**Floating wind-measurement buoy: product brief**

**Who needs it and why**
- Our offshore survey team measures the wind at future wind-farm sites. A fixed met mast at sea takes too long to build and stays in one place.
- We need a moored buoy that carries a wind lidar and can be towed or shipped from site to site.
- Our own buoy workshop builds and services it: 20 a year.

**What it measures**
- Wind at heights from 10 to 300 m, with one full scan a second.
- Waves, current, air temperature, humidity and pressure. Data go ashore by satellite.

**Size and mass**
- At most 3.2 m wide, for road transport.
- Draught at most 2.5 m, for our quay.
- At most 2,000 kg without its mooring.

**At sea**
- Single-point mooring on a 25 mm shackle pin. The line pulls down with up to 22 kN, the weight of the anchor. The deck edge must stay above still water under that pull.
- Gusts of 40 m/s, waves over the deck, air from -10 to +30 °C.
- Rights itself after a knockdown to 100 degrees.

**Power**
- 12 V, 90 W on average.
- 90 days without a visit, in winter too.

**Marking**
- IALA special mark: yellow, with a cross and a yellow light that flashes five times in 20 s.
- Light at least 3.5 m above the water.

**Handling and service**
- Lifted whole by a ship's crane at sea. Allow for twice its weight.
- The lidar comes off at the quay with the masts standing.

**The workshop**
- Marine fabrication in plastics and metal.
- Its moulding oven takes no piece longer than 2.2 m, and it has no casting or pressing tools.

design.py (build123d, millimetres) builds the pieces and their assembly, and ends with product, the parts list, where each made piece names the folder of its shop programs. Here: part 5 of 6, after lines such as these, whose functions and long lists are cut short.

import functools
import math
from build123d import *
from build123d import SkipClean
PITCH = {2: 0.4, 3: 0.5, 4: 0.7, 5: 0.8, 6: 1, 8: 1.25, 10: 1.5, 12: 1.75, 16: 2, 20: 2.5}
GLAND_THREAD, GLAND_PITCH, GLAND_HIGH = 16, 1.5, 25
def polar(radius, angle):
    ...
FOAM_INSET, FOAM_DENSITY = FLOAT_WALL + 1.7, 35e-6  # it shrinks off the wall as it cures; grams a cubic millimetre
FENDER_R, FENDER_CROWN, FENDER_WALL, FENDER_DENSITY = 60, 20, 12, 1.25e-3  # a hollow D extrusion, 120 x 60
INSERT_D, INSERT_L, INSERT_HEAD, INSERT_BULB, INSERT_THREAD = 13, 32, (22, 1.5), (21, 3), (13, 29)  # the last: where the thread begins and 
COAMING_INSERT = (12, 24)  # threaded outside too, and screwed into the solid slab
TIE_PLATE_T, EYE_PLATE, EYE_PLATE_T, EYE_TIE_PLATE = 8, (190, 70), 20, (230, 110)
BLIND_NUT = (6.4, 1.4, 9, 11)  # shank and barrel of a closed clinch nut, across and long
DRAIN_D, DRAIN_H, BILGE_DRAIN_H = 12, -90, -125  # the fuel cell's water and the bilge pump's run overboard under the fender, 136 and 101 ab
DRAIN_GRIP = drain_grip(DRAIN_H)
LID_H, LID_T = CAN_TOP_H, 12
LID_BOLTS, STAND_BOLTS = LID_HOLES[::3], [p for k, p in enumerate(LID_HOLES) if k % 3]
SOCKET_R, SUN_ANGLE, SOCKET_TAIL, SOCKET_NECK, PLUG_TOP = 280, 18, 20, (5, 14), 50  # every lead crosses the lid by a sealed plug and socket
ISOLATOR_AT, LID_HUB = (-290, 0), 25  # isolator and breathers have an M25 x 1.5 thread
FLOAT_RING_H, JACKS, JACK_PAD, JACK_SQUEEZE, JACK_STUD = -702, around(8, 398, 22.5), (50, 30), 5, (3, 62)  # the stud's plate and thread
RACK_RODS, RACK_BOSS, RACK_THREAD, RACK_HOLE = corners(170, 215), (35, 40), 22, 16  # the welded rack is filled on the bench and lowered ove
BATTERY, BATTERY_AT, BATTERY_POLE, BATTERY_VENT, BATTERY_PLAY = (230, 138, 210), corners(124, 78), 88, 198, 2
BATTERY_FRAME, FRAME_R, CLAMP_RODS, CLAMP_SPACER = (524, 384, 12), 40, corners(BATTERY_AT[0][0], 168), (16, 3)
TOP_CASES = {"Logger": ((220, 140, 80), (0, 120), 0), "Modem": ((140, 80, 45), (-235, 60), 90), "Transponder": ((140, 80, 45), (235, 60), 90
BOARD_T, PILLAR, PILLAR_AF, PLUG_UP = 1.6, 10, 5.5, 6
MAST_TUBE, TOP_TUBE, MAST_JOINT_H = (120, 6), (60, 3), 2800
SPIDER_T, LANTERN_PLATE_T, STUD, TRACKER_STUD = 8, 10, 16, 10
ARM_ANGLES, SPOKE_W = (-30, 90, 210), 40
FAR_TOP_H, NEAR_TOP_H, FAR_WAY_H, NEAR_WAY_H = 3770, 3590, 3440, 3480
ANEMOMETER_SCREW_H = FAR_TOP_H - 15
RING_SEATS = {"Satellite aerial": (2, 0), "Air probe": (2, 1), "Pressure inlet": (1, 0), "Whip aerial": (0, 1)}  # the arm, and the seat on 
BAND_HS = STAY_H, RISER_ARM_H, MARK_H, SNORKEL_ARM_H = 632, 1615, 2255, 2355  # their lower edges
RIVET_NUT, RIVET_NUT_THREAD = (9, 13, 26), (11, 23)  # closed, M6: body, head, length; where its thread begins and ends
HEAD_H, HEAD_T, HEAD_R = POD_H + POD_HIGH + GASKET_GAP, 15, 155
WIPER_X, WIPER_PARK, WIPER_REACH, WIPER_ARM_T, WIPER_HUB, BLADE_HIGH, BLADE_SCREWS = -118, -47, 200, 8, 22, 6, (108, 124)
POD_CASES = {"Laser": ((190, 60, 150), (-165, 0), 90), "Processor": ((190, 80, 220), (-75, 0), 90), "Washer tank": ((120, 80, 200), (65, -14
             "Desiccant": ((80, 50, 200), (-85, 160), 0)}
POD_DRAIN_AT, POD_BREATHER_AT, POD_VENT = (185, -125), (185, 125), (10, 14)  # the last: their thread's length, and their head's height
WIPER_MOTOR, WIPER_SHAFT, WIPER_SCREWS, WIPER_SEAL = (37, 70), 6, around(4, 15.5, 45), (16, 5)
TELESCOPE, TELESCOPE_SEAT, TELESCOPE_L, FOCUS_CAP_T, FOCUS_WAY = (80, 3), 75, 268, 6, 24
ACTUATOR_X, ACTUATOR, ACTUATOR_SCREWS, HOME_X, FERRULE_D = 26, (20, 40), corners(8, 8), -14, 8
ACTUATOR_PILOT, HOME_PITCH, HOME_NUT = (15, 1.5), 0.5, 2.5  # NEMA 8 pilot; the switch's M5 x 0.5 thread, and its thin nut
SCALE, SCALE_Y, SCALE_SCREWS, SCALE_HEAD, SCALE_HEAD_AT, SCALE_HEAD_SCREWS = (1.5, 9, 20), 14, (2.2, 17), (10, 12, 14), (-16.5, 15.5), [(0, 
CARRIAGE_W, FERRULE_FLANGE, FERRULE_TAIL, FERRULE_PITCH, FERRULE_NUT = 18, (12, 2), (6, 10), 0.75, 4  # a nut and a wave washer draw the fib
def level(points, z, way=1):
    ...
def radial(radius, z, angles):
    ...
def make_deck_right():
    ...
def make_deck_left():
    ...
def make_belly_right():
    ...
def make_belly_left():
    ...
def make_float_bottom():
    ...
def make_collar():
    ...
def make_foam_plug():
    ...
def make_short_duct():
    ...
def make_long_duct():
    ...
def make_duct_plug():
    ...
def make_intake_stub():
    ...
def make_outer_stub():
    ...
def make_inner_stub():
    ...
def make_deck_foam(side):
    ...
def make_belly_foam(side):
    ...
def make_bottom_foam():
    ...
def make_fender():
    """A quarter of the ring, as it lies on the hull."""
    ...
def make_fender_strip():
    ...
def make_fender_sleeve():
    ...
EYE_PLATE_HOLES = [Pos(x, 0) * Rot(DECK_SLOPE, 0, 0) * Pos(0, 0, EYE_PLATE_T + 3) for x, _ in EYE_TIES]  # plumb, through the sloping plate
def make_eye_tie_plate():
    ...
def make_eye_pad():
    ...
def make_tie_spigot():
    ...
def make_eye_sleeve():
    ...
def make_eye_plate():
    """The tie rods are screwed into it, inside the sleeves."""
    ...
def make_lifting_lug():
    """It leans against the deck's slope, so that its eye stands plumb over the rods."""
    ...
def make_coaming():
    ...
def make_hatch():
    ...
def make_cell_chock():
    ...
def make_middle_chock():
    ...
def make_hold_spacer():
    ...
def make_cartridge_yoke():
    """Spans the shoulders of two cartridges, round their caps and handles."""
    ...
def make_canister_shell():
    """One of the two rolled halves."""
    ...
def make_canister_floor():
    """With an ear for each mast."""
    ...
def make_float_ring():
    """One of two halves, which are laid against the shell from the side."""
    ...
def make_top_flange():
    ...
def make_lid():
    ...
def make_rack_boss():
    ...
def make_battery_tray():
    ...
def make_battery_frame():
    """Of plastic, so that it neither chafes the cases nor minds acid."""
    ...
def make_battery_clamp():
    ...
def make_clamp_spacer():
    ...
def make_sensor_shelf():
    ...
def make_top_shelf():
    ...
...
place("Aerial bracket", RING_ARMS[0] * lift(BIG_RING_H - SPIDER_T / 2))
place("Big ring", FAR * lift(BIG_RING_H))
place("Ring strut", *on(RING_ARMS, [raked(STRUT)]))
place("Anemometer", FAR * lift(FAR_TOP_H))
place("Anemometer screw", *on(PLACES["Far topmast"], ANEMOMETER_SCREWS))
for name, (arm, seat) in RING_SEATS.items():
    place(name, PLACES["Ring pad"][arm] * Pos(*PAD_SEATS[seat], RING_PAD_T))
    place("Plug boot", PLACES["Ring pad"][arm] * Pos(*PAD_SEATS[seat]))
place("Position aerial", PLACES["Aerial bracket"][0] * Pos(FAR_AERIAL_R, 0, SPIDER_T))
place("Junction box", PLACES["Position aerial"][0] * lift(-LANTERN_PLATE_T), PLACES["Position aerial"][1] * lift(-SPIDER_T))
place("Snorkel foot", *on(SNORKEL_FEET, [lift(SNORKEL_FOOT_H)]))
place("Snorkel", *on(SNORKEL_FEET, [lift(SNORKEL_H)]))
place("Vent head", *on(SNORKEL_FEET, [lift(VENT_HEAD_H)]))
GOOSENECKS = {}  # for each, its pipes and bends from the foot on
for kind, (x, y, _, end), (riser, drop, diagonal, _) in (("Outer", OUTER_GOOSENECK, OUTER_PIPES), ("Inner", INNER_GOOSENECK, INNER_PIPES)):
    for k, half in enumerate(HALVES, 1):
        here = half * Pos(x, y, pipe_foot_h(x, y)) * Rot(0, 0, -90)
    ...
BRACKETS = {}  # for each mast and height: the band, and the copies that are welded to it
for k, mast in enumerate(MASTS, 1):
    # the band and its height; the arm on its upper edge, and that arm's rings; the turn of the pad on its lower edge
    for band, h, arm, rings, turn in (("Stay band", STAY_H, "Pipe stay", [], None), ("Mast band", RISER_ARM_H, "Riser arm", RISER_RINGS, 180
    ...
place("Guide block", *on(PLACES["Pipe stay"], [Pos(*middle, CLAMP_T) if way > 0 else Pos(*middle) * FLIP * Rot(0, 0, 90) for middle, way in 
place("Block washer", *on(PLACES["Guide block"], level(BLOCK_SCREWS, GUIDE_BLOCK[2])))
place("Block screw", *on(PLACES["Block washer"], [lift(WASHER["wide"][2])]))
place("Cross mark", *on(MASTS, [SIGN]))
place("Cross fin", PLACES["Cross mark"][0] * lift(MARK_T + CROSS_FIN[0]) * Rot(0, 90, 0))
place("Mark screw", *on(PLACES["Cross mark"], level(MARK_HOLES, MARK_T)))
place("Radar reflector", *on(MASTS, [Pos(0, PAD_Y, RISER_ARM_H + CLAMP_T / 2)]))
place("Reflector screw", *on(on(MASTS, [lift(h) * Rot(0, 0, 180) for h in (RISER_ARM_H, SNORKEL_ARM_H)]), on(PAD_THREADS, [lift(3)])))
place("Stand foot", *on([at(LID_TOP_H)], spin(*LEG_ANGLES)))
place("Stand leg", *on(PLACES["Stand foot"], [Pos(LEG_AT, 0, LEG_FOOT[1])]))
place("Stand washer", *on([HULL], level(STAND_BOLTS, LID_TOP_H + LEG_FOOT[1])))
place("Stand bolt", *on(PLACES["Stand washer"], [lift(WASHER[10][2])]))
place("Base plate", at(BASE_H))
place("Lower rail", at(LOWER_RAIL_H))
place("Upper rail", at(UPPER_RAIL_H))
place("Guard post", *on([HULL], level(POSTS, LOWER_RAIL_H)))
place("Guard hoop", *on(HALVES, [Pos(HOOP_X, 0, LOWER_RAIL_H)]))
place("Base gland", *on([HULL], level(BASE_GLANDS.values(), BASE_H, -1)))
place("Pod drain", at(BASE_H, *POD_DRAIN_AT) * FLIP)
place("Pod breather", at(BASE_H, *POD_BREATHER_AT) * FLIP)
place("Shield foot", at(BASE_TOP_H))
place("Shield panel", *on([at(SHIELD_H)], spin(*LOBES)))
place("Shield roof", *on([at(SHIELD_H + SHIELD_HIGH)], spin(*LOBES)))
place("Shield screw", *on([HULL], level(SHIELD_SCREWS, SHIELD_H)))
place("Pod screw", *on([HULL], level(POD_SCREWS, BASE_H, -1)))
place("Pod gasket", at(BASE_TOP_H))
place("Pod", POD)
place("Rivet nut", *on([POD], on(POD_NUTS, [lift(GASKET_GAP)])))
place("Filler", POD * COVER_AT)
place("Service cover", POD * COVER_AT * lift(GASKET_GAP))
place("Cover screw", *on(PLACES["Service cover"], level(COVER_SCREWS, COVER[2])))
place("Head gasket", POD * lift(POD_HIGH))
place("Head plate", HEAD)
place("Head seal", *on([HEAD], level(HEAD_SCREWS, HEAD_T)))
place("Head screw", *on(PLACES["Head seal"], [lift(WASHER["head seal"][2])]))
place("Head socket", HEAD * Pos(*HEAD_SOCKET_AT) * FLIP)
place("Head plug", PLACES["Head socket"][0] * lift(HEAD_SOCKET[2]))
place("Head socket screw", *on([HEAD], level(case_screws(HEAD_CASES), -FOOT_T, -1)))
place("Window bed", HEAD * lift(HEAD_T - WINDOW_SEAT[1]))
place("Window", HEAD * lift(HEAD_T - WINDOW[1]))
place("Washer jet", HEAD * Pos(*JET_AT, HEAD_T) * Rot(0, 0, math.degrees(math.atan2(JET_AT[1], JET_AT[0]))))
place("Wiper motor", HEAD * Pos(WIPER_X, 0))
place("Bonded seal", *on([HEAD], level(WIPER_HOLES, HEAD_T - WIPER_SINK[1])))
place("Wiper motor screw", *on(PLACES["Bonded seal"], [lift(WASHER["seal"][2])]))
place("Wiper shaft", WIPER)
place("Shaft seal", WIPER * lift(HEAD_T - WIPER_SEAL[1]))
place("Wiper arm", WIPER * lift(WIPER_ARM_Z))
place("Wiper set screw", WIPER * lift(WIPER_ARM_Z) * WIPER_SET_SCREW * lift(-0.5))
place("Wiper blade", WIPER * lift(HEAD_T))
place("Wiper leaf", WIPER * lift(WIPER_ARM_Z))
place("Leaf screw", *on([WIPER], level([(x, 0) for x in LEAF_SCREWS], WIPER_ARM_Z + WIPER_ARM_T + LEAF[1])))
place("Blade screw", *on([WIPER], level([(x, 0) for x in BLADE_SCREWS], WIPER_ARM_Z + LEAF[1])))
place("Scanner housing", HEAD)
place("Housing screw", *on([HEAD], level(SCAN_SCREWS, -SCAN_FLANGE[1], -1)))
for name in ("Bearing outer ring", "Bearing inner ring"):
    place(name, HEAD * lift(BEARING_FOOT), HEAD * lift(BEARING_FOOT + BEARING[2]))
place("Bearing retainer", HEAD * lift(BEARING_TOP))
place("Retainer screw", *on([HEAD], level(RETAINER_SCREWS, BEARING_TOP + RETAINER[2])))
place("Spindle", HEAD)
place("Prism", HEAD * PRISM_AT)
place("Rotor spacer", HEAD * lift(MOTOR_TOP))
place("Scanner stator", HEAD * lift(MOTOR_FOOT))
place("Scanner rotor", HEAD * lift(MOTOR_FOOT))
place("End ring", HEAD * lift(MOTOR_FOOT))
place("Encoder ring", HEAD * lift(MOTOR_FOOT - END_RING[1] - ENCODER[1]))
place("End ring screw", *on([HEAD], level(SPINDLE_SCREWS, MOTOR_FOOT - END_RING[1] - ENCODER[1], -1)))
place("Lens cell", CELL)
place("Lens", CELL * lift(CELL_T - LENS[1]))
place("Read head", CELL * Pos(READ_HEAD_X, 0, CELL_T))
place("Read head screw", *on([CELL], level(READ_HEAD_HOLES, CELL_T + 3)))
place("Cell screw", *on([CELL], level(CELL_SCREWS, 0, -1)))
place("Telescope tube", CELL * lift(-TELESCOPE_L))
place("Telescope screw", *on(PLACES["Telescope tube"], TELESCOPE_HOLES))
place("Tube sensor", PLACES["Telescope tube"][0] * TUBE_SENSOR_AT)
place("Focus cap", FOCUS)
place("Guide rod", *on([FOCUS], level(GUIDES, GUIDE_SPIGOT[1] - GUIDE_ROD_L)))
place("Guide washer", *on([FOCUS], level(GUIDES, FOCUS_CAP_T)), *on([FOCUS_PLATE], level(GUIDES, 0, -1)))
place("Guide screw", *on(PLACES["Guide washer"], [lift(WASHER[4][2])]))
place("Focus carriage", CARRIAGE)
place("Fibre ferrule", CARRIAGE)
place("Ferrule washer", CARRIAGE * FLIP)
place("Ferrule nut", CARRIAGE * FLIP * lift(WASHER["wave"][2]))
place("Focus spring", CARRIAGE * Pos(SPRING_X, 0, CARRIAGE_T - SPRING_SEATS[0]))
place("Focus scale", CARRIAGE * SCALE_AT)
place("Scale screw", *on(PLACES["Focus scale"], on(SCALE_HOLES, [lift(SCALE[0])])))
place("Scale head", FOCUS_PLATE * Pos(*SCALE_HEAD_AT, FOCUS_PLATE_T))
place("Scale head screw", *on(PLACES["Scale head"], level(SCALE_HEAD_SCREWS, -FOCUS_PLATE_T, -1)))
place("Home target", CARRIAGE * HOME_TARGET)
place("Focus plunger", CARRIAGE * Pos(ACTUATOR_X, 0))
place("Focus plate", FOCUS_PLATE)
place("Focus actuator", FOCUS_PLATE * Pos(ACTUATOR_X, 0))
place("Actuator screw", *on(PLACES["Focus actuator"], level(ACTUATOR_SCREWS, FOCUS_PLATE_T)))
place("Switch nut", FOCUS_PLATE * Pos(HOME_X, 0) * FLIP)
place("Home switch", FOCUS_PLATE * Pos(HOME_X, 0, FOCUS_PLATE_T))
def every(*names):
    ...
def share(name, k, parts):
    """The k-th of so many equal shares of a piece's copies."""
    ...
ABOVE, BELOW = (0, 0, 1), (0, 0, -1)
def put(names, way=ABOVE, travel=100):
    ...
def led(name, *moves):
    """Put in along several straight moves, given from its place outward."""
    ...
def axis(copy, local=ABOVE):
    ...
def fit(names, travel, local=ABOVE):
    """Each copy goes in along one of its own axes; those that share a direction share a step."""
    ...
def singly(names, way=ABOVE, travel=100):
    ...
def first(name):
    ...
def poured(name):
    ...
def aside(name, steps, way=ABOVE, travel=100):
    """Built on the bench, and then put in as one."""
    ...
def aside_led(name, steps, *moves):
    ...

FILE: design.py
def hull_order():
    steps = first("Canister floor-1") + put(every("Rack boss")) + fit("Canister shell", 500, (1, 0, 0)) + fit("Float ring", 500, (1, 0, 0)) + put("Top flange-1")
    for k in range(1, len(JACKS) + 1):
        steps += aside(f"jack {k}", [{"put": [f"Jack pad-{k}", f"Jack stud-{k}"]}] + put(f"Jack nut-{k}", BELOW, 70), travel=70)
    steps += singly(share("Jack nut", 1, 2), BELOW, 50) + put(every("Canister anode"), BELOW, 40) + fit("Canister anode screw", 50)
    steps += fit("Bore liner", 400, (1, 0, 0))
    for k in (1, 2):
        plugged = lambda name: fit(FOAM_PLUGS[f"{name}-{k}"], 30)
        half = first(f"Float bottom-{k}") + poured(f"Bottom foam-{k}") + plugged("Float bottom")
        for n, hand in enumerate(("right", "left"), 2 * k - 2):
            belly = first(f"Belly {hand}-{k}") + fit(share("Insert", n, 4), 320) + put([f"Middle chock-{n + 1}", *share("Cell chock", n, 4)], travel=320)
            half += aside(f"belly {hand} {k}", belly + poured(f"Belly foam {hand}-{k}") + plugged(f"Belly {hand}"), travel=500)
        for n, hand in enumerate(("right", "left"), 2 * k - 2):
            deck = first(f"Deck {hand}-{k}")
            for pipe, plug, stub, _ in DUCTS[n]:
                deck += aside_led(pipe.lower(), first(pipe) + fit(plug, 30, BELOW), Vector(axis(pipe)) * 320, (0, 0, 400)) + put(stub, travel=300)
            half += aside(f"deck {hand} {k}", deck + poured(f"Deck foam {hand}-{k}") + plugged(f"Deck {hand}"), travel=500)
        half += aside(f"collar {k}", first(f"Collar-{k}") + plugged("Collar")) + fit(share("Coaming", k - 1, 2), 300)
        steps += aside(f"float {k}", half, axis(f"Collar-{k}", (1, 0, 0)), 600)
    steps += fit("Drain", 200) + fit("Drain nut", 40) + fit("Coaming insert", 40)
    for k in range(1, len(FENDERS) + 1):
        threaded = [{"put": [strip], "turn": {"at": list(HULL.position), "axis": list(ABOVE), "angle": end * 45}, "from": list(ABOVE), "travel": 100}
                    for strip, end in zip(share("Fender strip", k - 1, 4), (-1, 1))]
        steps += aside(f"fender {k}", first(f"Fender-{k}") + threaded + fit(share("Fender sleeve", k - 1, 4), 30, BELOW), axis(f"Fender-{k}", (1, 0, 0)), 500)
    steps += fit("Fender screw", 90)
    for k in (1, 2):
        eye = first(f"Eye plate-{k}") + put(f"Lifting lug-{k}", axis(f"Eye plate-{k}")) + put(share("Eye sleeve", k - 1, 2), BELOW)
        eye += put(share("Eye tie rod", k - 1, 2), BELOW, 750)
        tie = first(f"Eye tie plate-{k}") + put(share("Tie spigot", k - 1, 2)) + put(f"Eye pad-{k}", travel=120)
        steps += aside(f"eye {k}", eye, travel=750) + aside(f"eye tie {k}", tie, BELOW, 130)
    return steps + fit("Eye nut", 60)


def rack_order():
    steps = first("Battery tray-1") + put(share("Rack spacer", 0, 2)) + put("Sensor shelf-1") + put(share("Rack spacer", 1, 2)) + put("Top shelf-1")
    steps += led("Battery frame-1", (0, 0, 5), (620, 0, 0))
    for battery, (x, _) in zip(every("Battery"), BATTERY_AT):
        steps += led(battery, (0, 0, 15), (math.copysign(400, x), 0, 0))
    for spacer, (_, y) in zip(every("Clamp spacer"), CLAMP_RODS):
        steps += put(spacer, (0, math.copysign(1, y), 0), 200)
    steps += aside_led("battery clamp", first("Battery clamp-1") + put(every("Battery pad"), BELOW), (0, 0, 25), (620, 0, 0))
    steps += put(every("Clamp rod"), BELOW, 270) + fit("Clamp nut", 40)
    steps += put("Terminal fuse-1") + put(every("Pole screw")) + put("Wave sensor-1", (1, 0, 0), 460) + put("Compass-1", (0, 1, 0), 200) + fit("Sensor case screw", 130)
    steps += [{"put": ["Shelf buffer-1"], "in_place": "wound"}] + put(every(*TOP_CASES)) + fit("Top case screw", 100) + fit("Power pillar", 100)
    return steps + put("Power board-1") + fit("Power board screw", 100)


def inside_order():
    steps = put(every("Rack rod"), travel=1500) + aside("rack", rack_order(), travel=1500) + put(every("Rack washer"), travel=400) + put(every("Rack nut"), travel=400)
    lid = first("Lid-1") + put("Lid seal-1", BELOW) + put(every("Lid socket", "Coax socket", "Isolator", "Breather")) + put("Gas manifold-1", BELOW)
    steps += aside("lid", lid) + put(every("Lid washer")) + put(every("Lid bolt")) + put(every("Lid plug", "Coax plug"))
    steps += fit("Coaming gland", 25) + put(every("Fuel cell"), travel=800) + put(every("Bilge pump"), travel=800) + fit("Fuel cell screw", 250) + fit("Well seal", 40)
    for k in (1, 2, 3, 4):
        steps += aside_led(f"fan {k}", first(f"Well fan-{k}") + fit(f"Fan hose-{k}", 60), Vector(axis(f"Well fan-{k}", (0, -1, 0))) * 90, (0, 0, 500))
    steps += fit("Fan screw", 500) + put(every("Hold rod"), travel=800) + put(every("Hold spacer"), travel=800) + put(every("Cartridge"), travel=800)
    for k in (1, 2, 3, 4):
        steps += aside(f"yoke {k}", first(f"Cartridge yoke-{k}") + put(share("Yoke pad", k - 1, 4), BELOW), travel=400)
    steps += put(every("Hold nut"), travel=400) + fit("Hatch seal", 100)
    for k in (1, 2, 3, 4):
        way = axis(f"Hatch-{k}")
        hatch = first(f"Hatch-{k}") + fit(share("Blind nut", k - 1, 4), 40) + put([f"Solar panel-{k}", f"Solar regulator-{k}"], way) + fit(share("Panel screw", k - 1, 4), 40)
        steps += aside(f"hatch {k}", hatch, way)
    return steps + fit("Hatch washer", 60) + fit("Hatch screw", 60)


def optics_order():
    scanner = first("Scanner housing-1") + put(["Bearing outer ring-1", "Bearing inner ring-1"]) + put(["Bearing outer ring-2", "Bearing inner ring-2"]) + put("Bearing retainer-1")
    scanner += fit("Retainer screw", 40) + put("Spindle-1") + singly(["Scanner stator-1", "Rotor spacer-1", "Scanner rotor-1", "End ring-1", "Encoder ring-1"], BELOW)
    scanner += fit("End ring screw", 40) + fit("Prism", 60)
    stage = first("Focus plate-1") + put(["Focus actuator-1", "Focus plunger-1"], BELOW) + fit("Actuator screw", 40) + put("Home switch-1", BELOW) + put("Switch nut-1", BELOW)
    stage += put("Scale head-1") + fit("Scale head screw", 40)
    focus = first("Focus cap-1") + put(every("Guide rod"), BELOW) + fit(share("Guide washer", 0, 2), 40) + fit(share("Guide screw", 0, 2), 40)
    carriage = first("Focus carriage-1") + put("Fibre ferrule-1") + singly(["Ferrule washer-1", "Ferrule nut-1"], BELOW) + fit("Home target", 30)
    carriage += put("Focus scale-1", (-1, 0, 0), 30) + fit("Scale screw", 30) + put("Focus spring-1")
    focus += aside("carriage", carriage, BELOW) + aside("focus drive", stage, BELOW) + fit(share("Guide washer", 1, 2), 60) + fit(share("Guide screw", 1, 2), 60)
    telescope = first("Lens cell-1") + put(["Lens-1", "Read head-1"]) + fit("Read head screw", 30) + put("Telescope tube-1", BELOW) + aside("focus", focus, BELOW)
    telescope += fit("Telescope screw", 50) + fit("Tube sensor", 50)
    wiper = first("Wiper arm-1") + put("Wiper leaf-1") + fit("Leaf screw", 30) + put("Wiper blade-1", BELOW) + fit("Blade screw", 30)
    steps = first("Head plate-1") + put("Window bed-1") + put(["Window-1", "Shaft seal-1", "Washer jet-1"]) + put(["Wiper motor-1", "Wiper shaft-1"], BELOW)
    steps += fit("Bonded seal", 40) + fit("Wiper motor screw", 40) + put(["Head socket-1", "Head plug-1"], BELOW) + fit("Head socket screw", 100)
    steps += aside("wiper", wiper) + fit("Wiper set screw", 20) + aside("scanner", scanner, BELOW) + fit("Housing screw", 100)
    return steps + aside("telescope", telescope, BELOW) + fit("Cell screw", 400)


def lidar_order():
    lidar = first("Base plate-1") + put(every("Stand leg"), BELOW) + put(every("Stand foot"), BELOW) + put("Lower rail-1", BELOW)
    lidar += put(every("Guard post"), travel=200) + put("Upper rail-1") + put(every("Guard hoop"), travel=220)
    lidar += fit(every("Base gland", "Pod drain", "Pod breather"), 40) + put(every(*POD_CASES), travel=300) + fit("Pod case screw", 300) + fit("Drive pillar", 300)
    lidar += put("Drive board-1", travel=300) + fit("Drive board screw", 300) + put("Pod gasket-1", travel=300)
    pod = first("Pod-1") + fit([*every("Rivet nut"), "Filler-1"], 60) + fit("Service cover", 100) + fit("Cover screw", 100)
    lidar += aside("pod", pod, travel=300) + fit("Pod screw", 40) + put("Head gasket-1") + aside("optical head", optics_order(), travel=550)
    lidar += fit("Head seal", 60) + fit("Head screw", 60)
    shield = first("Shield foot-1") + singly(every("Shield panel"), travel=800) + put(every("Shield roof"))
    lidar += aside("shield", shield, travel=1050) + fit("Shield screw", 25)
    steps = aside_led("lidar", lidar, (0, 0, 100), (1500, 0, 0))  # it slides in between the masts, shield and all
    for washer, (x, y) in zip(every("Stand washer"), STAND_BOLTS):
        steps += led(washer, (0, 0, 45), (x / 2, y / 2, 0)) if abs(y) < abs(x) else put(washer, travel=45)  # beside the hoops it goes in between the guard's rails
    return steps + singly(every("Stand bolt"), travel=45)


def bracket_order(k, h):
    """Welds up a bracket on the bench, slides it down mast k, and screws it on."""
    band, *copies = BRACKETS[k, h]
    bench = first(band)
    for copy in copies:
        bench += put(copy, BELOW if copy.startswith("Band pad") else ABOVE)
    if h == STAY_H:
        bench += [step for name in ("Guide block", "Block washer", "Block screw") for step in fit(share(name, k - 1, 2), 90)]
    return aside(band.lower(), bench, travel=MAST_JOINT_H - h + 100) + fit(share("Band screw", list(BRACKETS).index((k, h)), len(BRACKETS)), 20)


def mast_order():
    steps = []
    for k in (1, 2):
        steps += aside(f"mast {k}", first(f"Lower mast-{k}") + fit(share("Mast plug", k - 1, 2), 40) + put(f"Mast bush-{k}", BELOW, 1400), travel=1400)
    steps += fit("Heel screw", 40) + put(every("Pipe coupling"))
    for k, glands in enumerate((["Mast gland-1", "Mast gland-2"], ["Mast gland-3", "Twin gland-1"]), 1):
        steps += bracket_order(k, STAY_H) + fit(glands, 60) + bracket_order(k, RISER_ARM_H)
        for kind in ("Inner", "Outer"):
            riser, *others = GOOSENECKS[kind, k]
            steps += aside(f"{kind.lower()} vent {k}", first(riser) + [step for copy in others for step in fit(copy, 60)], travel=2500)
        steps += bracket_order(k, MARK_H) + bracket_order(k, SNORKEL_ARM_H)
        for n in (2 * k - 1, 2 * k):
            steps += aside(f"snorkel {n}", first(f"Snorkel-{n}") + put(f"Snorkel foot-{n}", BELOW) + put(f"Vent head-{n}"), travel=2450)
    outward = axis("Cross mark-1")
    steps += aside("near cross", first("Cross mark-1") + put("Cross fin-1", outward), outward, 60) + fit("Cross mark-2", 60)
    steps += fit("Mark screw", 40) + fit("Radar reflector", 100, (0, 1, 0)) + fit("Reflector screw", 20)
    near = first("Mast cone-1") + put("Near topmast-1") + singly(["Small spider-1", "Small ring-1", "Lantern plate-1"]) + led("Junction box-1", (-74, 0, 0), (0, 0, 200))
    near += put(["Position aerial-1", "Tracker-1", "Lantern post-1"], travel=250) + fit("Lantern screw", 100) + put("Lantern-1") + fit("Grommet-1", 20)
    far = first("Mast cone-2") + put("Far topmast-1") + put("Ring hub-1", travel=550) + put("Aerial bracket-1", travel=300)
    far += [step for strut, angle in zip(every("Ring strut"), ARM_ANGLES) for step in put(strut, (*polar(1, angle), 0))] + put(every("Ring pad")) + put("Big ring-1", travel=300)
    far += put("Junction box-2", (*polar(1, ARM_ANGLES[0] + 90), 0), 100) + put([*every(*RING_SEATS), "Position aerial-2"], travel=300) + put(every("Plug boot"), BELOW)
    far += fit("Grommet-2", 20) + put("Anemometer-1") + fit("Anemometer screw", 20)
    return steps + aside("near top", near) + aside("far top", far) + singly(every("Joint screw"), travel=30)


def keel_order():
    frame = first("Keel top ring-1") + put(every("Upper leg", "Keel brace"), BELOW) + put("Keel mid ring-1", BELOW) + put(every("Lower leg"), BELOW) + put("Ballast plate-1", BELOW)
    frame += singly(every("Ballast"), BELOW) + aside("mooring eye", first("Mooring plate-1") + put("Mooring lug-1", BELOW) + fit("Lug bush", 60, BELOW), BELOW)
    frame += put(every("Ballast rod"), BELOW, 300) + fit("Ballast nut", 40) + put(every("Anode"), BELOW, 60) + fit("Anode screw", 50)
    frame += put(every("Profiler arm"), (1, 0, 0), 200) + fit("Profiler washer", 30) + fit("Profiler screw", 35) + put("Profiler-1", (1, 0, 0), 100)
    frame += put(every("Profiler cap"), (1, 0, 0), 65) + fit("Clamp screw", 35) + fit("Profiler lock screw", 100)
    steps = put("Keel pad-1", BELOW) + aside("keel", frame, BELOW) + singly(every("Keel bush"), travel=30) + fit("Keel bolt", 80)
    steps += singly(every("Keel washer", "Keel nut"), travel=40)
    steps += put("Shackle-1", BELOW) + fit("Shackle bolt", 150) + fit("Shackle nut", 50) + fit("Shackle pin", 50)
    return steps + put(["Swivel jaw-1", "Swivel eye-1"], BELOW) + fit("Swivel bolt", 130) + fit("Swivel nut", 50) + fit("Swivel pin", 50)


MOVING = {
    "swivel": every("Swivel jaw", "Swivel bolt", "Swivel nut", "Swivel pin"),
    "shackle": every("Shackle", "Shackle bolt", "Shackle nut", "Shackle pin"),
    "scanner": every("Spindle", "Prism", "Bearing inner ring", "Rotor spacer", "Scanner rotor", "End ring", "Encoder ring", "End ring screw"),
    "focus": every("Focus carriage", "Fibre ferrule", "Ferrule washer", "Ferrule nut", "Focus scale", "Scale screw", "Home target", "Focus plunger"),
    "wiper": every("Wiper shaft", "Wiper arm", "Wiper set screw", "Wiper leaf", "Leaf screw", "Wiper blade", "Blade screw"),
}
AFLOAT = [copy for copy in every(*PLACES) if copy != "Swivel eye-1" and not any(copy in body for body in MOVING.values())]

# ================================================================ pieces
YELLOW, AMBER, WHITE, BLACK, GREY = "#f5c400 plastic", "#d8960c paint", "white paint", "black paint", "#a9adb0 paint"
PLASTIC, STEEL, BARE = "black plastic", "stainless steel", "aluminium"
STAINLESS, MARINE_ALLOY, BAR_ALLOY, HOOP_ALLOY = "stainless steel 316", "aluminium 5052-H32", "aluminium 6061-T6", "aluminium 6063-T6"
SWIVEL = "jaw-and-eye mooring swivel 6.5 t, stainless 316"
SCAN_DRIVE = "frameless brushless torque motor 120 x 20, 12 V 10 W, 0.5 N m"
WIPER_DRIVE = "geared DC motor 37 mm 12 V 6 W, 15 rpm, 2 N m, with encoder and park switch"
FOCUS_DRIVE = "stepper linear actuator size 8, 12 V 2 W, 40 N, 12 mm stroke"
JACK_FOOT = "rubber levelling foot 50 x 30 on a stainless M12 stud"
HEAD_CONNECTOR = "keyed connector, 32 poles of 10 A, two of them bridged as an interlock, in a flanged housing"


def made(folder, material, finish, **more):
    return {"folder": folder, "material": material, "finish": finish, **more}


def standard(name, finish=STEEL):
    """Screws, nuts, rods and washers are of A4 stainless; glands come with their sealing washers."""
    return {"bought": name, "finish": finish, **({"material": STAINLESS} if finish == STEEL else {})}


def thread(male, d, z0, z1, pitch=None):
    return {"male": male, "d": d, "pitch": pitch or PITCH[d], "from": [0, 0, z0], "to": [0, 0, z1]}


def holes(places, d, depth):
    return [{**thread(False, d, 0, 0), "from": list(p.position), "to": list((p * lift(-depth)).position)} for p in places]


def unit(name, grams, finish, *threads, **more):
    return {"bought": name, "grams": grams, "finish": finish, **({"threads": list(threads)} if threads else {}), **more}


def foam(core):
    return unit("two-part polyurethane resin that rises to a rigid closed-cell foam, 35 g/L", round(core.volume * FOAM_DENSITY), "#e8dfb8 plastic")


def lid_socket(name):
    flange, neck = SOCKET_NECK
    return unit(f"{name} bulkhead socket M16, IP68", 35, STEEL, thread(True, GLAND_THREAD, 0, -SOCKET_TAIL, GLAND_PITCH), thread(True, GLAND_THREAD, flange, flange + neck, GLAND_PITCH))

def lid_plug(name):
    flange, neck = SOCKET_NECK
    return unit(f"{name} screw-on cable plug M16, IP68", 30, PLASTIC, thread(False, GLAND_THREAD, flange, flange + neck + 3, GLAND_PITCH))


def shackle_bolt(grip):
    return unit(f"shackle safety bolt 25 x {grip:.0f}, drilled for a split pin, stainless 316", 490, STEEL, thread(True, 20, -grip, -grip - SHACKLE_THREAD), material=STAINLESS)


SPLIT_PIN_UNIT = unit("split pin 4 x 32, ISO 1234, stainless 316", 3, STEEL, material=STAINLESS, set=True)
ANODE_UNIT = unit("zinc hull anode 2 kg", 2000, "zinc", material="zinc")
WIDE_WASHER = unit("wide washer M8, ISO 7093", 6, STEEL, material=STAINLESS)
VENT_THREAD = thread(True, GLAND_THREAD, 0, -POD_VENT[0], GLAND_PITCH)
PILLAR_UNIT = unit("hexagon pillar M3 x 10, male and female", 2, "brass", thread(True, 3, 0, -6), thread(False, 3, PILLAR, PILLAR - 7))


def pieces():
    return {
        "Deck right": made("deck_right", "HDPE", YELLOW),
        "Deck left": made("deck_left", "HDPE", YELLOW),
        "Belly right": made("belly_right", "HDPE", YELLOW),
        "Belly left": made("belly_left", "HDPE", YELLOW),
        "Float bottom": made("float_bottom", "HDPE", YELLOW),
        "Collar": made("collar", "HDPE", YELLOW),
        "Foam plug": made("foam_plug", "HDPE", PLASTIC),
        "Cell chock": made("cell_chock", "HDPE", PLASTIC),
        "Middle chock": made("middle_chock", "HDPE", PLASTIC),
        "Short duct": made("short_duct", "HDPE", PLASTIC),
        "Long duct": made("long_duct", "HDPE", PLASTIC),
        "Duct plug": made("duct_plug", "HDPE", PLASTIC),
        "Intake stub": made("intake_stub", "HDPE", "white plastic"),
        "Outer stub": made("outer_stub", "HDPE", PLASTIC),
        "Inner stub": made("inner_stub", "HDPE", PLASTIC),
        "Fender sleeve": made("fender_sleeve", STAINLESS, STEEL),
        "Fender strip": made("fender_strip", STAINLESS, STEEL),
        "Eye plate": made("eye_plate", STAINLESS, STEEL, threads=holes(EYE_PLATE_HOLES, 12, EYE_PLATE_T + 6)),
        "Lifting lug": made("lifting_lug", STAINLESS, STEEL),
        "Eye tie plate": made("eye_tie_plate", STAINLESS, STEEL),
        "Eye sleeve": made("eye_sleeve", STAINLESS, STEEL),
        "Tie spigot": made("tie_spigot", STAINLESS, STEEL),
        "Eye pad": made("eye_pad", "foam", "black rubber"),
        "Coaming": made("coaming", "HDPE", PLASTIC),
        "Hatch": made("hatch", MARINE_ALLOY, WHITE),
        "Cartridge yoke": made("cartridge_yoke", MARINE_ALLOY, BARE),
        "Hold spacer": made("hold_spacer", STAINLESS, STEEL),
        "Canister floor": made("canister_floor", MARINE_ALLOY, WHITE),
        "Canister shell": made("canister_shell", MARINE_ALLOY, WHITE),
        "Float ring": made("float_ring", MARINE_ALLOY, WHITE),
        "Top flange": made("top_flange", MARINE_ALLOY, WHITE),
        "Rack boss": made("rack_boss", BAR_ALLOY, WHITE, threads=[thread(False, 12, RACK_BOSS[1], RACK_BOSS[1] - RACK_THREAD)]),
        "Battery tray": made("battery_tray", MARINE_ALLOY, BARE),
        "Battery frame": made("battery_frame", "PP", PLASTIC),
        "Battery clamp": made("battery_clamp", MARINE_ALLOY, BLACK),
        "Clamp spacer": made("clamp_spacer", BAR_ALLOY, BARE),
        "Rack spacer": made("rack_spacer", BAR_ALLOY, BARE),
        "Sensor shelf": made("sensor_shelf", MARINE_ALLOY, BARE),
        "Top shelf": made("top_shelf", MARINE_ALLOY, BARE),
        "Power board": made("power_board", "FR4", "green plastic"),
        "Lid": made("lid", MARINE_ALLOY, WHITE),
        "Keel pad": made("keel_pad", "acetal (POM)", PLASTIC),
        "Keel top ring": made("keel_top_ring", STAINLESS, STEEL),
        "Keel mid ring": made("keel_mid_ring", STAINLESS, STEEL),
        "Upper leg": made("upper_leg", STAINLESS, STEEL),
        "Lower leg": made("lower_leg", STAINLESS, STEEL),
        "Keel brace": made("keel_brace", STAINLESS, STEEL),
        "Ballast plate": made("ballast_plate", STAINLESS, STEEL),
        "Ballast": made("ballast", "mild steel S235", BLACK),
        "Mooring plate": made("mooring_plate", STAINLESS, STEEL),
        "Profiler arm": made("profiler_arm", STAINLESS, STEEL),
        "Profiler cap": made("profiler_cap", STAINLESS, STEEL),
        "Mooring lug": made("mooring_lug", STAINLESS, STEEL),
        "Lug bush": made("lug_bush", "phosphor bronze", "bronze"),
        "Lower mast": made("lower_mast", BAR_ALLOY, WHITE),
        "Mast plug": made("mast_plug", BAR_ALLOY, WHITE),
        "Mast cone": made("mast_cone", BAR_ALLOY, BLACK),
        "Near topmast": made("near_topmast", BAR_ALLOY, BLACK),
        "Small spider": made("small_spider", MARINE_ALLOY, BLACK),
        "Small ring": made("small_ring", HOOP_ALLOY, BLACK),
        "Lantern plate": made("lantern_plate", MARINE_ALLOY, BLACK),
        "Lantern post": made("lantern_post", BAR_ALLOY, WHITE),
        "Far topmast": made("far_topmast", BAR_ALLOY, BLACK),
        "Ring hub": made("ring_hub", BAR_ALLOY, BLACK),
        "Ring pad": made("ring_pad", MARINE_ALLOY, BLACK),
        "Aerial bracket": made("aerial_bracket", MARINE_ALLOY, BLACK),
        "Big ring": made("big_ring", HOOP_ALLOY, BLACK),
        "Ring strut": made("ring_strut", BAR_ALLOY, BLACK),
        "Snorkel": made("snorkel", "HDPE", PLASTIC),
        "Snorkel foot": made("snorkel_foot", "HDPE", "white plastic"),
        "Outer gooseneck": made("outer_gooseneck", "HDPE", PLASTIC),
        "Outer drop": made("outer_drop", "HDPE", PLASTIC),
        "Outer diagonal": made("outer_diagonal", "HDPE", PLASTIC),
        "Outer tail": made("outer_tail", "HDPE", PLASTIC),
        "Inner gooseneck": made("inner_gooseneck", "HDPE", PLASTIC),
        "Inner drop": made("inner_drop", "HDPE", PLASTIC),
        "Inner diagonal": made("inner_diagonal", "HDPE", PLASTIC),
        "Inner tail": made("inner_tail", "HDPE", PLASTIC),
        "Snorkel arm": made("snorkel_arm", MARINE_ALLOY, BLACK),
        "Pipe stay": made("pipe_stay", MARINE_ALLOY, GREY),
        "Riser arm": made("riser_arm", MARINE_ALLOY, BLACK),
        "Band pad": made("band_pad", MARINE_ALLOY, BLACK),
        "Mast band": made("mast_band", BAR_ALLOY, BLACK),
        "Stay band": made("mast_band", BAR_ALLOY, GREY),
        "Pipe ring": made("pipe_ring", BAR_ALLOY, BLACK),
        "Guide block": made("guide_block", "HDPE", PLASTIC),
        "Cross mark": made("cross_mark", MARINE_ALLOY, AMBER),
        "Cross fin": made("cross_fin", MARINE_ALLOY, AMBER),
        "Stand leg": made("stand_leg", BAR_ALLOY, GREY),
        "Stand foot": made("stand_foot", MARINE_ALLOY, GREY),
        "Base plate": made("base_plate", MARINE_ALLOY, GREY),
        "Lower rail": made("lower_rail", HOOP_ALLOY, GREY),
        "Upper rail": made("upper_rail", HOOP_ALLOY, GREY),
        "Guard post": made("guard_post", HOOP_ALLOY, GREY),
        "Guard hoop": made("guard_hoop", HOOP_ALLOY, GREY),
        "Shield foot": made("shield_foot", MARINE_ALLOY, WHITE),
        "Shield panel": made("shield_panel", MARINE_ALLOY, WHITE),
        "Shield roof": made("shield_roof", MARINE_ALLOY, WHITE),
        "Pod gasket": made("pod_gasket", "foam", "black rubber"),
        "Pod": made("pod", "HDPE", YELLOW),
        "Service cover": made("service_cover", MARINE_ALLOY, "dark grey paint"),
        "Drive board": made("drive_board", "FR4", "green plastic"),
        "Head gasket": made("head_gasket", "foam", "black rubber"),
        "Head plate": made("head_plate", BAR_ALLOY, WHITE),
        "Wiper arm": made("wiper_arm", MARINE_ALLOY, BLACK),
        "Wiper leaf": made("wiper_leaf", "stainless spring steel 301", STEEL, flexible=True),
        "Scanner housing": made("scanner_housing", BAR_ALLOY, BARE),
        "Bearing retainer": made("bearing_retainer", STAINLESS, STEEL),
        "Spindle": made("spindle", BAR_ALLOY, BARE),
        "Rotor spacer": made("rotor_spacer", BAR_ALLOY, BARE),
        "End ring": made("end_ring", BAR_ALLOY, BARE),
        "Lens cell": made("lens_cell", BAR_ALLOY, BARE),
        "Telescope tube": made("telescope_tube", BAR_ALLOY, BARE),
        "Focus cap": made("focus_cap", BAR_ALLOY, BARE),
        "Guide rod": made("guide_rod", "stainless steel 303", STEEL),
        "Focus carriage": made("focus_carriage", "acetal (POM)", "white plastic"),
        "Focus plate": made("focus_plate", MARINE_ALLOY, BARE),
        "Focus spring": made("focus_spring", "stainless steel 304", STEEL),
        "Deck foam right": foam(make_deck_foam(-1)),
        "Deck foam left": foam(make_deck_foam(1)),
        "Belly foam right": foam(make_belly_foam(-1)),
        "Belly foam left": foam(make_belly_foam(1)),
        "Bottom foam": foam(make_bottom_foam()),
        "Insert": unit("closed bulbing rivet nut M8 for plastics, knurled, sealed under its head, stainless 316", 25, STEEL, thread(False, 8, -INSERT_THREAD[0], -INSERT_THREAD[1]),
                       material=STAINLESS, set=True),
        "Well seal": unit("push-in seal for a 67 hose in an 80 pipe", 35, "black rubber", material="rubber EPDM"),
        "Bore liner": unit("self-adhesive closed-cell sponge strip 100 x 12", 170, "black rubber", material="foam"),
        "Pipe coupling": unit("EPDM pipe coupling 75 with two stainless worm-drive clips", 220, "black rubber", material="rubber EPDM"),
        "Drain": unit("through-hull drain M12 with sealing washers and a duckbill valve", 20, PLASTIC, thread(True, DRAIN_D, 10 - DRAIN_GRIP, 10 - DRAIN_GRIP - DRAIN_TAIL), material="acetal (POM)"),
        "Drain nut": standard("ISO4032 M12"),
        "Jack pad": unit(JACK_FOOT, 70, "black rubber", material="rubber EPDM"),
        "Jack stud": unit(JACK_FOOT, 100, STEEL, thread(True, 12, -JACK_STUD[0], -sum(JACK_STUD)), material=STAINLESS),
        "Jack nut": standard("ISO4032 M12"),
        "Canister anode": ANODE_UNIT,
        "Canister anode screw": standard("ISO4762 M8x30"),
        "Fender": unit("EPDM D-fender extrusion 120 x 60, cut to length and drilled", round(make_fender().volume * FENDER_DENSITY), "black rubber", material="rubber EPDM"),
        "Fender screw": standard("ISO4762 M8x40"),
        "Eye tie rod": standard(f"ROD M12x{EYE_ROD}"),
        "Eye nut": standard("ISO7040 M12"),
        "Mast bush": unit("flanged polyurethane bush 120 x 140, 90 Shore A", 750, "#c99a1c rubber", material="rubber"),
        "Heel screw": standard("ISO4762 M6x25"),
        "Coaming gland": standard("GLAND M16", PLASTIC),
        "Coaming insert": unit("closed screw-in insert M8, M12 outside, stainless 316", 12, STEEL, thread(True, COAMING_INSERT[0], 0, -COAMING_INSERT[1]),
                               thread(False, 8, 0, 2 - COAMING_INSERT[1]), material=STAINLESS),
        "Hatch seal": unit("closed-cell EPDM sponge cord 8, joined to a loop", 60, "black rubber", material="foam"),
        "Hatch washer": WIDE_WASHER,
        "Hatch screw": standard("ISO7380 M8x25"),
        "Blind nut": unit("closed self-clinching nut M5 with a knurled shank, stainless", 4, STEEL, thread(False, 5, -BLIND_NUT[1], BLIND_NUT[3] - 1.5), material=STAINLESS),
        "Solar regulator": unit("potted solar charge regulator 12 V 5 A", 150, PLASTIC),
        "Solar panel": unit("marine solar panel 45 W, 36 cells", 1400, "#3c4f7c plastic"),
        "Panel screw": standard("ISO7380 M5x16"),
        "Fuel cell": unit("direct methanol fuel cell 12 V 45 W", 8000, "light grey plastic", *holes(CELL_FAN_HOLES, 5, 12)),
        "Bilge pump": unit("submersible bilge pump 12 V 10 W, 2 L/min, with water switch, alarm contact and 2 A fuse, ignition-protected", 300, "blue plastic"),
        "Fuel cell screw": standard("ISO4762 M8x30"),
        "Well fan": unit("brushless blower fan 12 V 4 W, 30 m3/h at 80 Pa, ignition-protected", 300, PLASTIC),
        "Fan screw": standard("ISO4762 M5x12"),
        "Fan hose": unit("wire-reinforced EPDM air hose 57 x 5, cut to length, with a worm-drive clip", 370, "black rubber", material="rubber EPDM"),
        "Cartridge": unit("methanol cartridge 28 L, full", 23400, "white plastic", material="HDPE"),
        "Yoke pad": unit("self-adhesive sponge pad 100 x 60 x 12", 12, "black rubber", material="foam"),
        "Hold rod": standard(f"ROD M8x{HOLD_ROD}"),
        "Hold nut": standard("ISO7040 M8"),
        "Rack rod": standard(f"ROD M12x{RACK_ROD}"),
        "Battery": unit("sealed lead-acid battery 12 V 62 Ah with a degassing nipple", 19000, "dark grey plastic", *holes(POLES, 6, 12), material="ABS"),
        "Battery pad": unit("self-adhesive sponge pad 100 x 100 x 12", 20, "black rubber", material="foam"),
        "Clamp rod": standard(f"ROD M8x{CLAMP_ROD}"),
        "Clamp nut": standard("ISO7040 M8"),
        "Terminal fuse": unit("battery terminal fuse 50 A on its holder", 60, "red plastic"),
        "Pole screw": standard("ISO4017 M6x10"),
        "Shelf buffer": unit("edge trim with a steel clip core and a bulb, for 6 mm plate", 400, "black rubber", material="rubber EPDM"),
        "Rack washer": standard("ISO7089 M12"),
        "Rack nut": standard("ISO7040 M12"),
        "Wave sensor": unit("inertial wave sensor 12 V 1 W", 2500, "blue plastic"),
        "Compass": unit("fluxgate compass 12 V 0.3 W", 200, PLASTIC),
        "Logger": unit("data logger 12 V 3 W", 1800, "light grey plastic"),
        "Modem": unit("satellite modem 12 V 4 W", 450, PLASTIC),
        "Transponder": unit("ship-identification transmitter 12 V 2 W", 450, "light grey plastic"),
        "Sensor case screw": standard("ISO4762 M5x10"),
        "Top case screw": standard("ISO4762 M5x10"),
        "Pod case screw": standard("ISO4762 M5x10"),
        "Power pillar": PILLAR_UNIT,
        "Power board screw": standard("ISO4762 M3x6"),
        "Drive pillar": PILLAR_UNIT,
        "Drive board screw": standard("ISO4762 M3x6"),
        "Lid seal": {"bought": "ORING 730x7", "finish": "black rubber", "material": "rubber EPDM"},
        "Lid washer": standard("ISO7089 M10"),
        "Lid bolt": standard("ISO4017 M10x25"),
        "Lid socket": lid_socket("multi-pole 15 A"),
        "Lid plug": lid_plug("multi-pole 15 A"),
        "Coax socket": lid_socket("coaxial"),
        "Coax plug": lid_plug("coaxial"),
        "Isolator": unit("sealed two-pole battery isolator switch 12 V 100 A", 250, "red plastic", thread(True, LID_HUB, 0, -LID_T, GLAND_PITCH)),
        "Breather": unit("breather M25 with flame arrester and wave flap, 18 bore", 90, PLASTIC, thread(True, LID_HUB, 0, -LID_T, GLAND_PITCH)),
        "Gas manifold": unit("four-way battery vent manifold for 6 mm hoses, with a worm-drive clip", 25, "black rubber", material="rubber EPDM"),
        "Keel bolt": standard("ISO4017 M16x70"),
        "Keel bush": unit("insulating flanged bush for M16, glass-epoxy", 8, "#b9c48a plastic", material="FR4"),
        "Keel washer": standard("ISO7089 M16"),
        "Keel nut": standard("ISO7040 M16"),
        "Ballast rod": standard(f"ROD M20x{BALLAST_ROD}"),
        "Ballast nut": standard("ISO7040 M20"),
        "Anode": ANODE_UNIT,
        "Anode screw": standard("ISO4762 M8x30"),
        "Profiler washer": WIDE_WASHER,
        "Profiler screw": standard("ISO4762 M8x25"),
        "Profiler": unit("acoustic current profiler 400 kHz 12 V 1 W", 3400, PLASTIC),
        "Profiler lock screw": standard("ISO4762 M6x20"),
        "Shackle": unit("dee shackle 7/8 in, 6.5 t, stainless 316", 1150, STEEL, material=STAINLESS),
        "Shackle bolt": shackle_bolt(SHACKLE_GRIP),
        "Shackle nut": standard("ISO7040 M20"),
        "Shackle pin": SPLIT_PIN_UNIT,
        "Swivel jaw": unit(SWIVEL, 2400, STEEL, material=STAINLESS),
        "Swivel bolt": shackle_bolt(SWIVEL_GRIP),
        "Swivel nut": standard("ISO7040 M20"),
        "Swivel pin": SPLIT_PIN_UNIT,
        "Swivel eye": unit(SWIVEL, 1200, STEEL, material=STAINLESS),
        "Mast gland": standard("GLAND M16", PLASTIC),
        "Twin gland": unit("cable gland M16 with a two-hole seal, 2 x 4", 10, PLASTIC, thread(True, GLAND_THREAD, 0, -8, GLAND_PITCH)),
        "Grommet": unit("push-in cable grommet 16 x 20", 2, "black rubber", material="rubber EPDM"),
        "Joint screw": standard("ISO4762 M6x25"),
        "Tracker": unit("satellite tracker with its own battery", 600, PLASTIC, thread(True, TRACKER_STUD, 0, -LANTERN_PLATE_T)),
        "Lantern screw": standard("ISO4762 M8x25"),
        "Lantern": unit("yellow LED marine lantern 12 V 2 W, 5 flashes in 20 s", 400, "#c9cfc4 plastic", thread(True, 8, 0, -14)),
        "Position aerial": unit("satellite position aerial", 250, "dark grey plastic", thread(True, STUD, 0, -STUD_L, 1.5)),
        "Anemometer": unit("ultrasonic anemometer 12 V 0.5 W", 500, PLASTIC, *holes(radial(TOP_TUBE[0] / 2 - TOP_TUBE[1], ANEMOMETER_SCREW_H - FAR_TOP_H, ARM_ANGLES), 5, 12)),
        "Anemometer screw": standard("ISO7380 M5x12"),
        "Satellite aerial": unit("satellite data aerial", 300, "light grey plastic", thread(True, STUD, 0, -STUD_L, 1.5)),
        "Air probe": unit("temperature and humidity probe in a radiation shield", 200, "white plastic", thread(True, STUD, 0, -STUD_L, 1.5)),
        "Pressure inlet": unit("barometer with static pressure inlet", 300, "light grey plastic", thread(True, STUD, 0, -STUD_L, 1.5)),
        "Whip aerial": unit("VHF whip aerial", 300, "light grey plastic", thread(True, STUD, 0, -STUD_L, 1.5)),
        "Plug boot": unit("sealed screw-on cable plug M16", 70, PLASTIC, thread(False, STUD, 0, -STUD_L, 1.5)),
        "Junction box": unit("potted junction box with an M16 hub", 200, PLASTIC, thread(False, STUD, 0, -STUD_L, 1.5)),
        "Vent head": unit("air-pipe head DN65 with float ball", 1100, PLASTIC, material="HDPE"),
        "Return bend": unit("moulded PE return bend 75 with welding sockets", 500, PLASTIC, material="HDPE"),
        "Pipe knee": unit("moulded PE elbow 75, 45 degrees, with welding sockets", 200, PLASTIC, material="HDPE"),
        "Clamp screw": standard("ISO4762 M6x30"),
        "Band screw": standard("ISO7380 M8x12"),
        "Block washer": WIDE_WASHER,
        "Block screw": standard("ISO4762 M8x80"),
        "Mark screw": standard("ISO7380 M6x16"),
        "Radar reflector": unit("tubular radar reflector 100 x 690", 1000, "white plastic"),
        "Reflector screw": standard("ISO7380 M6x16"),
        "Stand washer": standard("ISO7089 M10"),
        "Stand bolt": standard("ISO4017 M10x35"),
        "Base gland": standard("GLAND M16", PLASTIC),
        "Pod breather": unit("membrane breather M16, IP68", 8, PLASTIC, VENT_THREAD),
        "Pod drain": unit("one-way enclosure drain M16 with a duckbill valve", 8, PLASTIC, VENT_THREAD),
        "Shield screw": standard("ISO7380 M6x16"),
        "Pod screw": standard("ISO4762 M6x30"),
        "Rivet nut": unit("closed spacer-head rivet nut M6, stainless 316", 10, STEEL, thread(False, 6, -RIVET_NUT_THREAD[0], -RIVET_NUT_THREAD[1]), material=STAINLESS, set=True),
        "Filler": unit("push-in filler neck 25 with a flush vented cap", 20, "black rubber", material="rubber EPDM"),
        "Laser": unit("fibre laser module 1565 nm, 12 V 25 W", 2600, "black paint"),
        "Processor": unit("detector and Doppler processor 12 V 30 W", 3200, "light grey paint"),
        "Washer tank": unit("sealed washer tank 1.8 L with pump 12 V 15 W", 2100, "white plastic"),
        "Fan": unit("fan 80 mm 12 V 2 W", 110, PLASTIC),
        "Desiccant": unit("desiccant cartridge, 500 g of molecular sieve", 650, "light grey plastic"),
        "Cover screw": standard("ISO7380 M6x20"),
        "Head seal": unit("bonded sealing washer M6", 0.5, STEEL, material=STAINLESS),
        "Head screw": standard("ISO7380 M6x35"),
        "Head socket": unit(HEAD_CONNECTOR, 70, "light grey plastic"),
        "Head plug": unit(HEAD_CONNECTOR, 60, "light grey plastic"),
        "Head socket screw": standard("ISO4762 M5x10"),
        "Window bed": unit("polyurethane glazing sealant", 15, "black rubber", material="rubber"),
        "Window": unit("coated glass window 160 x 5", 250, "clear", material="glass"),
        "Washer jet": unit("washer jet M6 with its sealing washer", 8, PLASTIC, thread(True, 6, 0, -HEAD_T)),
        "Wiper motor": unit(WIPER_DRIVE, 200, STEEL, *holes(level(WIPER_SCREWS, 0), 3, 8)),
        "Bonded seal": unit("bonded sealing washer M3", 0.25, STEEL, material=STAINLESS),
        "Wiper motor screw": standard("ISO4762 M3x16"),
        "Wiper shaft": unit(WIPER_DRIVE, 10, STEEL, material=STAINLESS),
        "Shaft seal": unit("radial shaft seal 6 x 16 x 5", 2, "black rubber", material="rubber NBR"),
        "Wiper set screw": standard("ISO4026 M4x8"),
        "Leaf screw": standard("ISO4762 M3x8"),
        "Wiper blade": unit("wiper blade 170 mm on a steel spine", 15, "black rubber", *holes(level([(x, 0) for x in BLADE_SCREWS], BLADE_HIGH), 3, 4), material="rubber EPDM"),
        "Blade screw": standard("ISO4762 M3x4"),
        "Housing screw": standard("ISO4762 M5x16"),
        "Bearing outer ring": unit("ball bearing 61816-2Z", 85, STEEL),
        "Bearing inner ring": unit("ball bearing 61816-2Z", 65, STEEL),
        "Retainer screw": standard("ISO4762 M4x12"),
        "Prism": unit("silicon wedge prism 66 mm, 12 degrees, both faces coated for 1565 nm at 21 degrees", 72, "dark grey plastic", material="glass"),
        "Scanner stator": unit(SCAN_DRIVE, 560, "copper"),
        "Scanner rotor": unit(SCAN_DRIVE, 180, "blackened steel"),
        "Encoder ring": unit("magnetic encoder ring 82 x 96", 25, "blackened steel"),
        "End ring screw": standard("ISO4762 M3x12"),
        "Lens": unit("aspheric objective lens 64 mm, f 280, coated for 1565 nm", 55, "clear", material="glass"),
        "Read head": unit("encoder read head 5 V", 8, PLASTIC),
        "Read head screw": standard("ISO4762 M3x10"),
        "Cell screw": standard("ISO4762 M4x16"),
        "Telescope screw": standard("ISO7380 M4x8"),
        "Tube sensor": unit("screw-in NTC thermistor M4, 10 k", 2, STEEL, thread(True, 4, 0, -TELESCOPE[1])),
        "Guide washer": standard("ISO7089 M4"),
        "Guide screw": standard("ISO4762 M4x12"),
        "Fibre ferrule": unit("angle-polished fibre end in a flanged 8 mm holder", 11, STEEL, thread(True, FERRULE_D, 0, -FERRULE_TAIL[0], FERRULE_PITCH), material=STAINLESS),
        "Ferrule washer": standard("DIN137 M8"),
        "Ferrule nut": standard("ISO4035 M8x0.75"),
        "Focus scale": unit("absolute encoder scale, 13 mm, on a steel carrier", 2, STEEL, material=STAINLESS),
        "Scale screw": standard("ISO4762 M2x6"),
        "Scale head": unit("read head of an absolute optical linear encoder, 5 V, 0.001 mm", 5, PLASTIC, *holes(level(SCALE_HEAD_SCREWS, 0, -1), 2, 5)),
        "Scale head screw": standard("ISO4762 M2x6"),
        "Home target": standard("ISO4026 M5x6"),
        "Focus plunger": unit(FOCUS_DRIVE, 8, STEEL, thread(True, 3, 0, 8), material=STAINLESS),
        "Focus actuator": unit(FOCUS_DRIVE, 70, "blackened steel", *holes(level(ACTUATOR_SCREWS, 0), 2, 5)),
        "Actuator screw": standard("ISO4762 M2x6"),
        "Switch nut": standard("ISO4035 M5x0.5"),
        "Home switch": unit("inductive proximity switch M5 x 0.5, 12 V, senses at 1.5 mm", 3, STEEL, thread(True, 5, -0.5, -22, HOME_PITCH)),
    }

def copies(name, piece):
    return [where * piece for where in PLACES[name]]


if __name__ == "__main__":
    assembly = Compound(children=[
        *copies("Deck right", make_deck_right()),  # Deck right
        *copies("Deck left", make_deck_left()),  # Deck left
        *copies("Belly right", make_belly_right()),  # Belly right
        *copies("Belly left", make_belly_left()),  # Belly left
        *copies("Float bottom", make_float_bottom()),  # Float bottom
        *copies("Collar", make_collar()),  # Collar
        *copies("Foam plug", make_foam_plug()),  # Foam plug
        *copies("Cell chock", make_cell_chock()),  # Cell chock
        *copies("Middle chock", make_middle_chock()),  # Middle chock
        *copies("Short duct", make_short_duct()),  # Short duct
        *copies("Long duct", make_long_duct()),  # Long duct
        *copies("Duct plug", make_duct_plug()),  # Duct plug
        *copies("Intake stub", make_intake_stub()),  # Intake stub
        *copies("Outer stub", make_outer_stub()),  # Outer stub
        *copies("Inner stub", make_inner_stub()),  # Inner stub
        *copies("Fender sleeve", make_fender_sleeve()),  # Fender sleeve
        *copies("Fender strip", make_fender_strip()),  # Fender strip
        *copies("Eye plate", make_eye_plate()),  # Eye plate
        *copies("Lifting lug", make_lifting_lug()),  # Lifting lug
        *copies("Eye tie plate", make_eye_tie_plate()),  # Eye tie plate
        *copies("Eye sleeve", make_eye_sleeve()),  # Eye sleeve
        *copies("Tie spigot", make_tie_spigot()),  # Tie spigot
        *copies("Eye pad", make_eye_pad()),  # Eye pad
        *copies("Coaming", make_coaming()),  # Coaming
        *copies("Hatch", make_hatch()),  # Hatch
        *copies("Cartridge yoke", make_cartridge_yoke()),  # Cartridge yoke
        *copies("Hold spacer", make_hold_spacer()),  # Hold spacer
        *copies("Canister floor", make_canister_floor()),  # Canister floor
        *copies("Canister shell", make_canister_shell()),  # Canister shell
        *copies("Float ring", make_float_ring()),  # Float ring
        *copies("Top flange", make_top_flange()),  # Top flange
        *copies("Rack boss", make_rack_boss()),  # Rack boss
        *copies("Battery tray", make_battery_tray()),  # Battery tray
        *copies("Battery frame", make_battery_frame()),  # Battery frame
        *copies("Battery clamp", make_battery_clamp()),  # Battery clamp
        *copies("Clamp spacer", make_clamp_spacer()),  # Clamp spacer
        *copies("Rack spacer", make_rack_spacer()),  # Rack spacer
        *copies("Sensor shelf", make_sensor_shelf()),  # Sensor shelf
        *copies("Top shelf", make_top_shelf()),  # Top shelf
        *copies("Power board", make_power_board()),  # Power board
        *copies("Lid", make_lid()),  # Lid
        *copies("Keel pad", make_keel_pad()),  # Keel pad
        *copies("Keel top ring", make_keel_top_ring()),  # Keel top ring
        *copies("Keel mid ring", make_keel_mid_ring()),  # Keel mid ring
        *copies("Upper leg", make_upper_leg()),  # Upper leg
        *copies("Lower leg", make_lower_leg()),  # Lower leg
        *copies("Keel brace", make_keel_brace()),  # Keel brace
        *copies("Ballast plate", make_ballast_plate()),  # Ballast plate
        *copies("Ballast", make_ballast()),  # Ballast
        *copies("Mooring plate", make_mooring_plate()),  # Mooring plate
        *copies("Profiler arm", make_profiler_arm()),  # Profiler arm
        *copies("Profiler cap", make_profiler_cap()),  # Profiler cap
        *copies("Mooring lug", make_mooring_lug()),  # Mooring lug
        *copies("Lug bush", make_lug_bush()),  # Lug bush
        *copies("Lower mast", make_lower_mast()),  # Lower mast
        *copies("Mast plug", make_mast_plug()),  # Mast plug
        *copies("Mast cone", make_mast_cone()),  # Mast cone
        *copies("Near topmast", make_near_topmast()),  # Near topmast
        *copies("Small spider", make_small_spider()),  # Small spider
        *copies("Small ring", make_small_ring()),  # Small ring
        *copies("Lantern plate", make_lantern_plate()),  # Lantern plate
        *copies("Lantern post", make_lantern_post()),  # Lantern post
        *copies("Far topmast", make_far_topmast()),  # Far topmast
        *copies("Ring hub", make_ring_hub()),  # Ring hub
        *copies("Ring pad", make_ring_pad()),  # Ring pad
        *copies("Aerial bracket", make_aerial_bracket()),  # Aerial bracket
        *copies("Big ring", make_big_ring()),  # Big ring
        *copies("Ring strut", make_ring_strut()),  # Ring strut
        *copies("Snorkel", make_snorkel()),  # Snorkel
        *copies("Snorkel foot", make_snorkel_foot()),  # Snorkel foot
        *copies("Outer gooseneck", make_outer_gooseneck()),  # Outer gooseneck
        *copies("Outer drop", make_outer_drop()),  # Outer drop
        *copies("Outer diagonal", make_outer_diagonal()),  # Outer diagonal
        *copies("Outer tail", make_outer_tail()),  # Outer tail
        *copies("Inner gooseneck", make_inner_gooseneck()),  # Inner gooseneck
        *copies("Inner drop", make_inner_drop()),  # Inner drop
        *copies("Inner diagonal", make_inner_diagonal()),  # Inner diagonal
        *copies("Inner tail", make_inner_tail()),  # Inner tail
        *copies("Snorkel arm", make_snorkel_arm()),  # Snorkel arm
        *copies("Pipe stay", make_pipe_stay()),  # Pipe stay
        *copies("Riser arm", make_riser_arm()),  # Riser arm
        *copies("Band pad", make_band_pad()),  # Band pad
        *copies("Mast band", make_mast_band()),  # Mast band
        *copies("Stay band", make_mast_band()),  # Stay band
        *copies("Pipe ring", make_pipe_ring()),  # Pipe ring
        *copies("Guide block", make_guide_block()),  # Guide block
        *copies("Cross mark", make_cross_mark()),  # Cross mark
        *copies("Cross fin", make_cross_fin()),  # Cross fin
        *copies("Stand leg", make_stand_leg()),  # Stand leg
        *copies("Stand foot", make_stand_foot()),  # Stand foot
        *copies("Base plate", make_base_plate()),  # Base plate
        *copies("Lower rail", make_lower_rail()),  # Lower rail
        *copies("Upper rail", make_upper_rail()),  # Upper rail
        *copies("Guard post", make_guard_post()),  # Guard post
        *copies("Guard hoop", make_guard_hoop()),  # Guard hoop
        *copies("Shield foot", make_shield_foot()),  # Shield foot
        *copies("Shield panel", make_shield_panel()),  # Shield panel
        *copies("Shield roof", make_shield_roof()),  # Shield roof
        *copies("Pod gasket", make_pod_gasket()),  # Pod gasket
        *copies("Pod", make_pod()),  # Pod
        *copies("Service cover", make_service_cover()),  # Service cover
        *copies("Drive board", make_drive_board()),  # Drive board
        *copies("Head gasket", make_head_gasket()),  # Head gasket
        *copies("Head plate", make_head_plate()),  # Head plate
        *copies("Wiper arm", make_wiper_arm()),  # Wiper arm
        *copies("Wiper leaf", make_wiper_leaf()),  # Wiper leaf
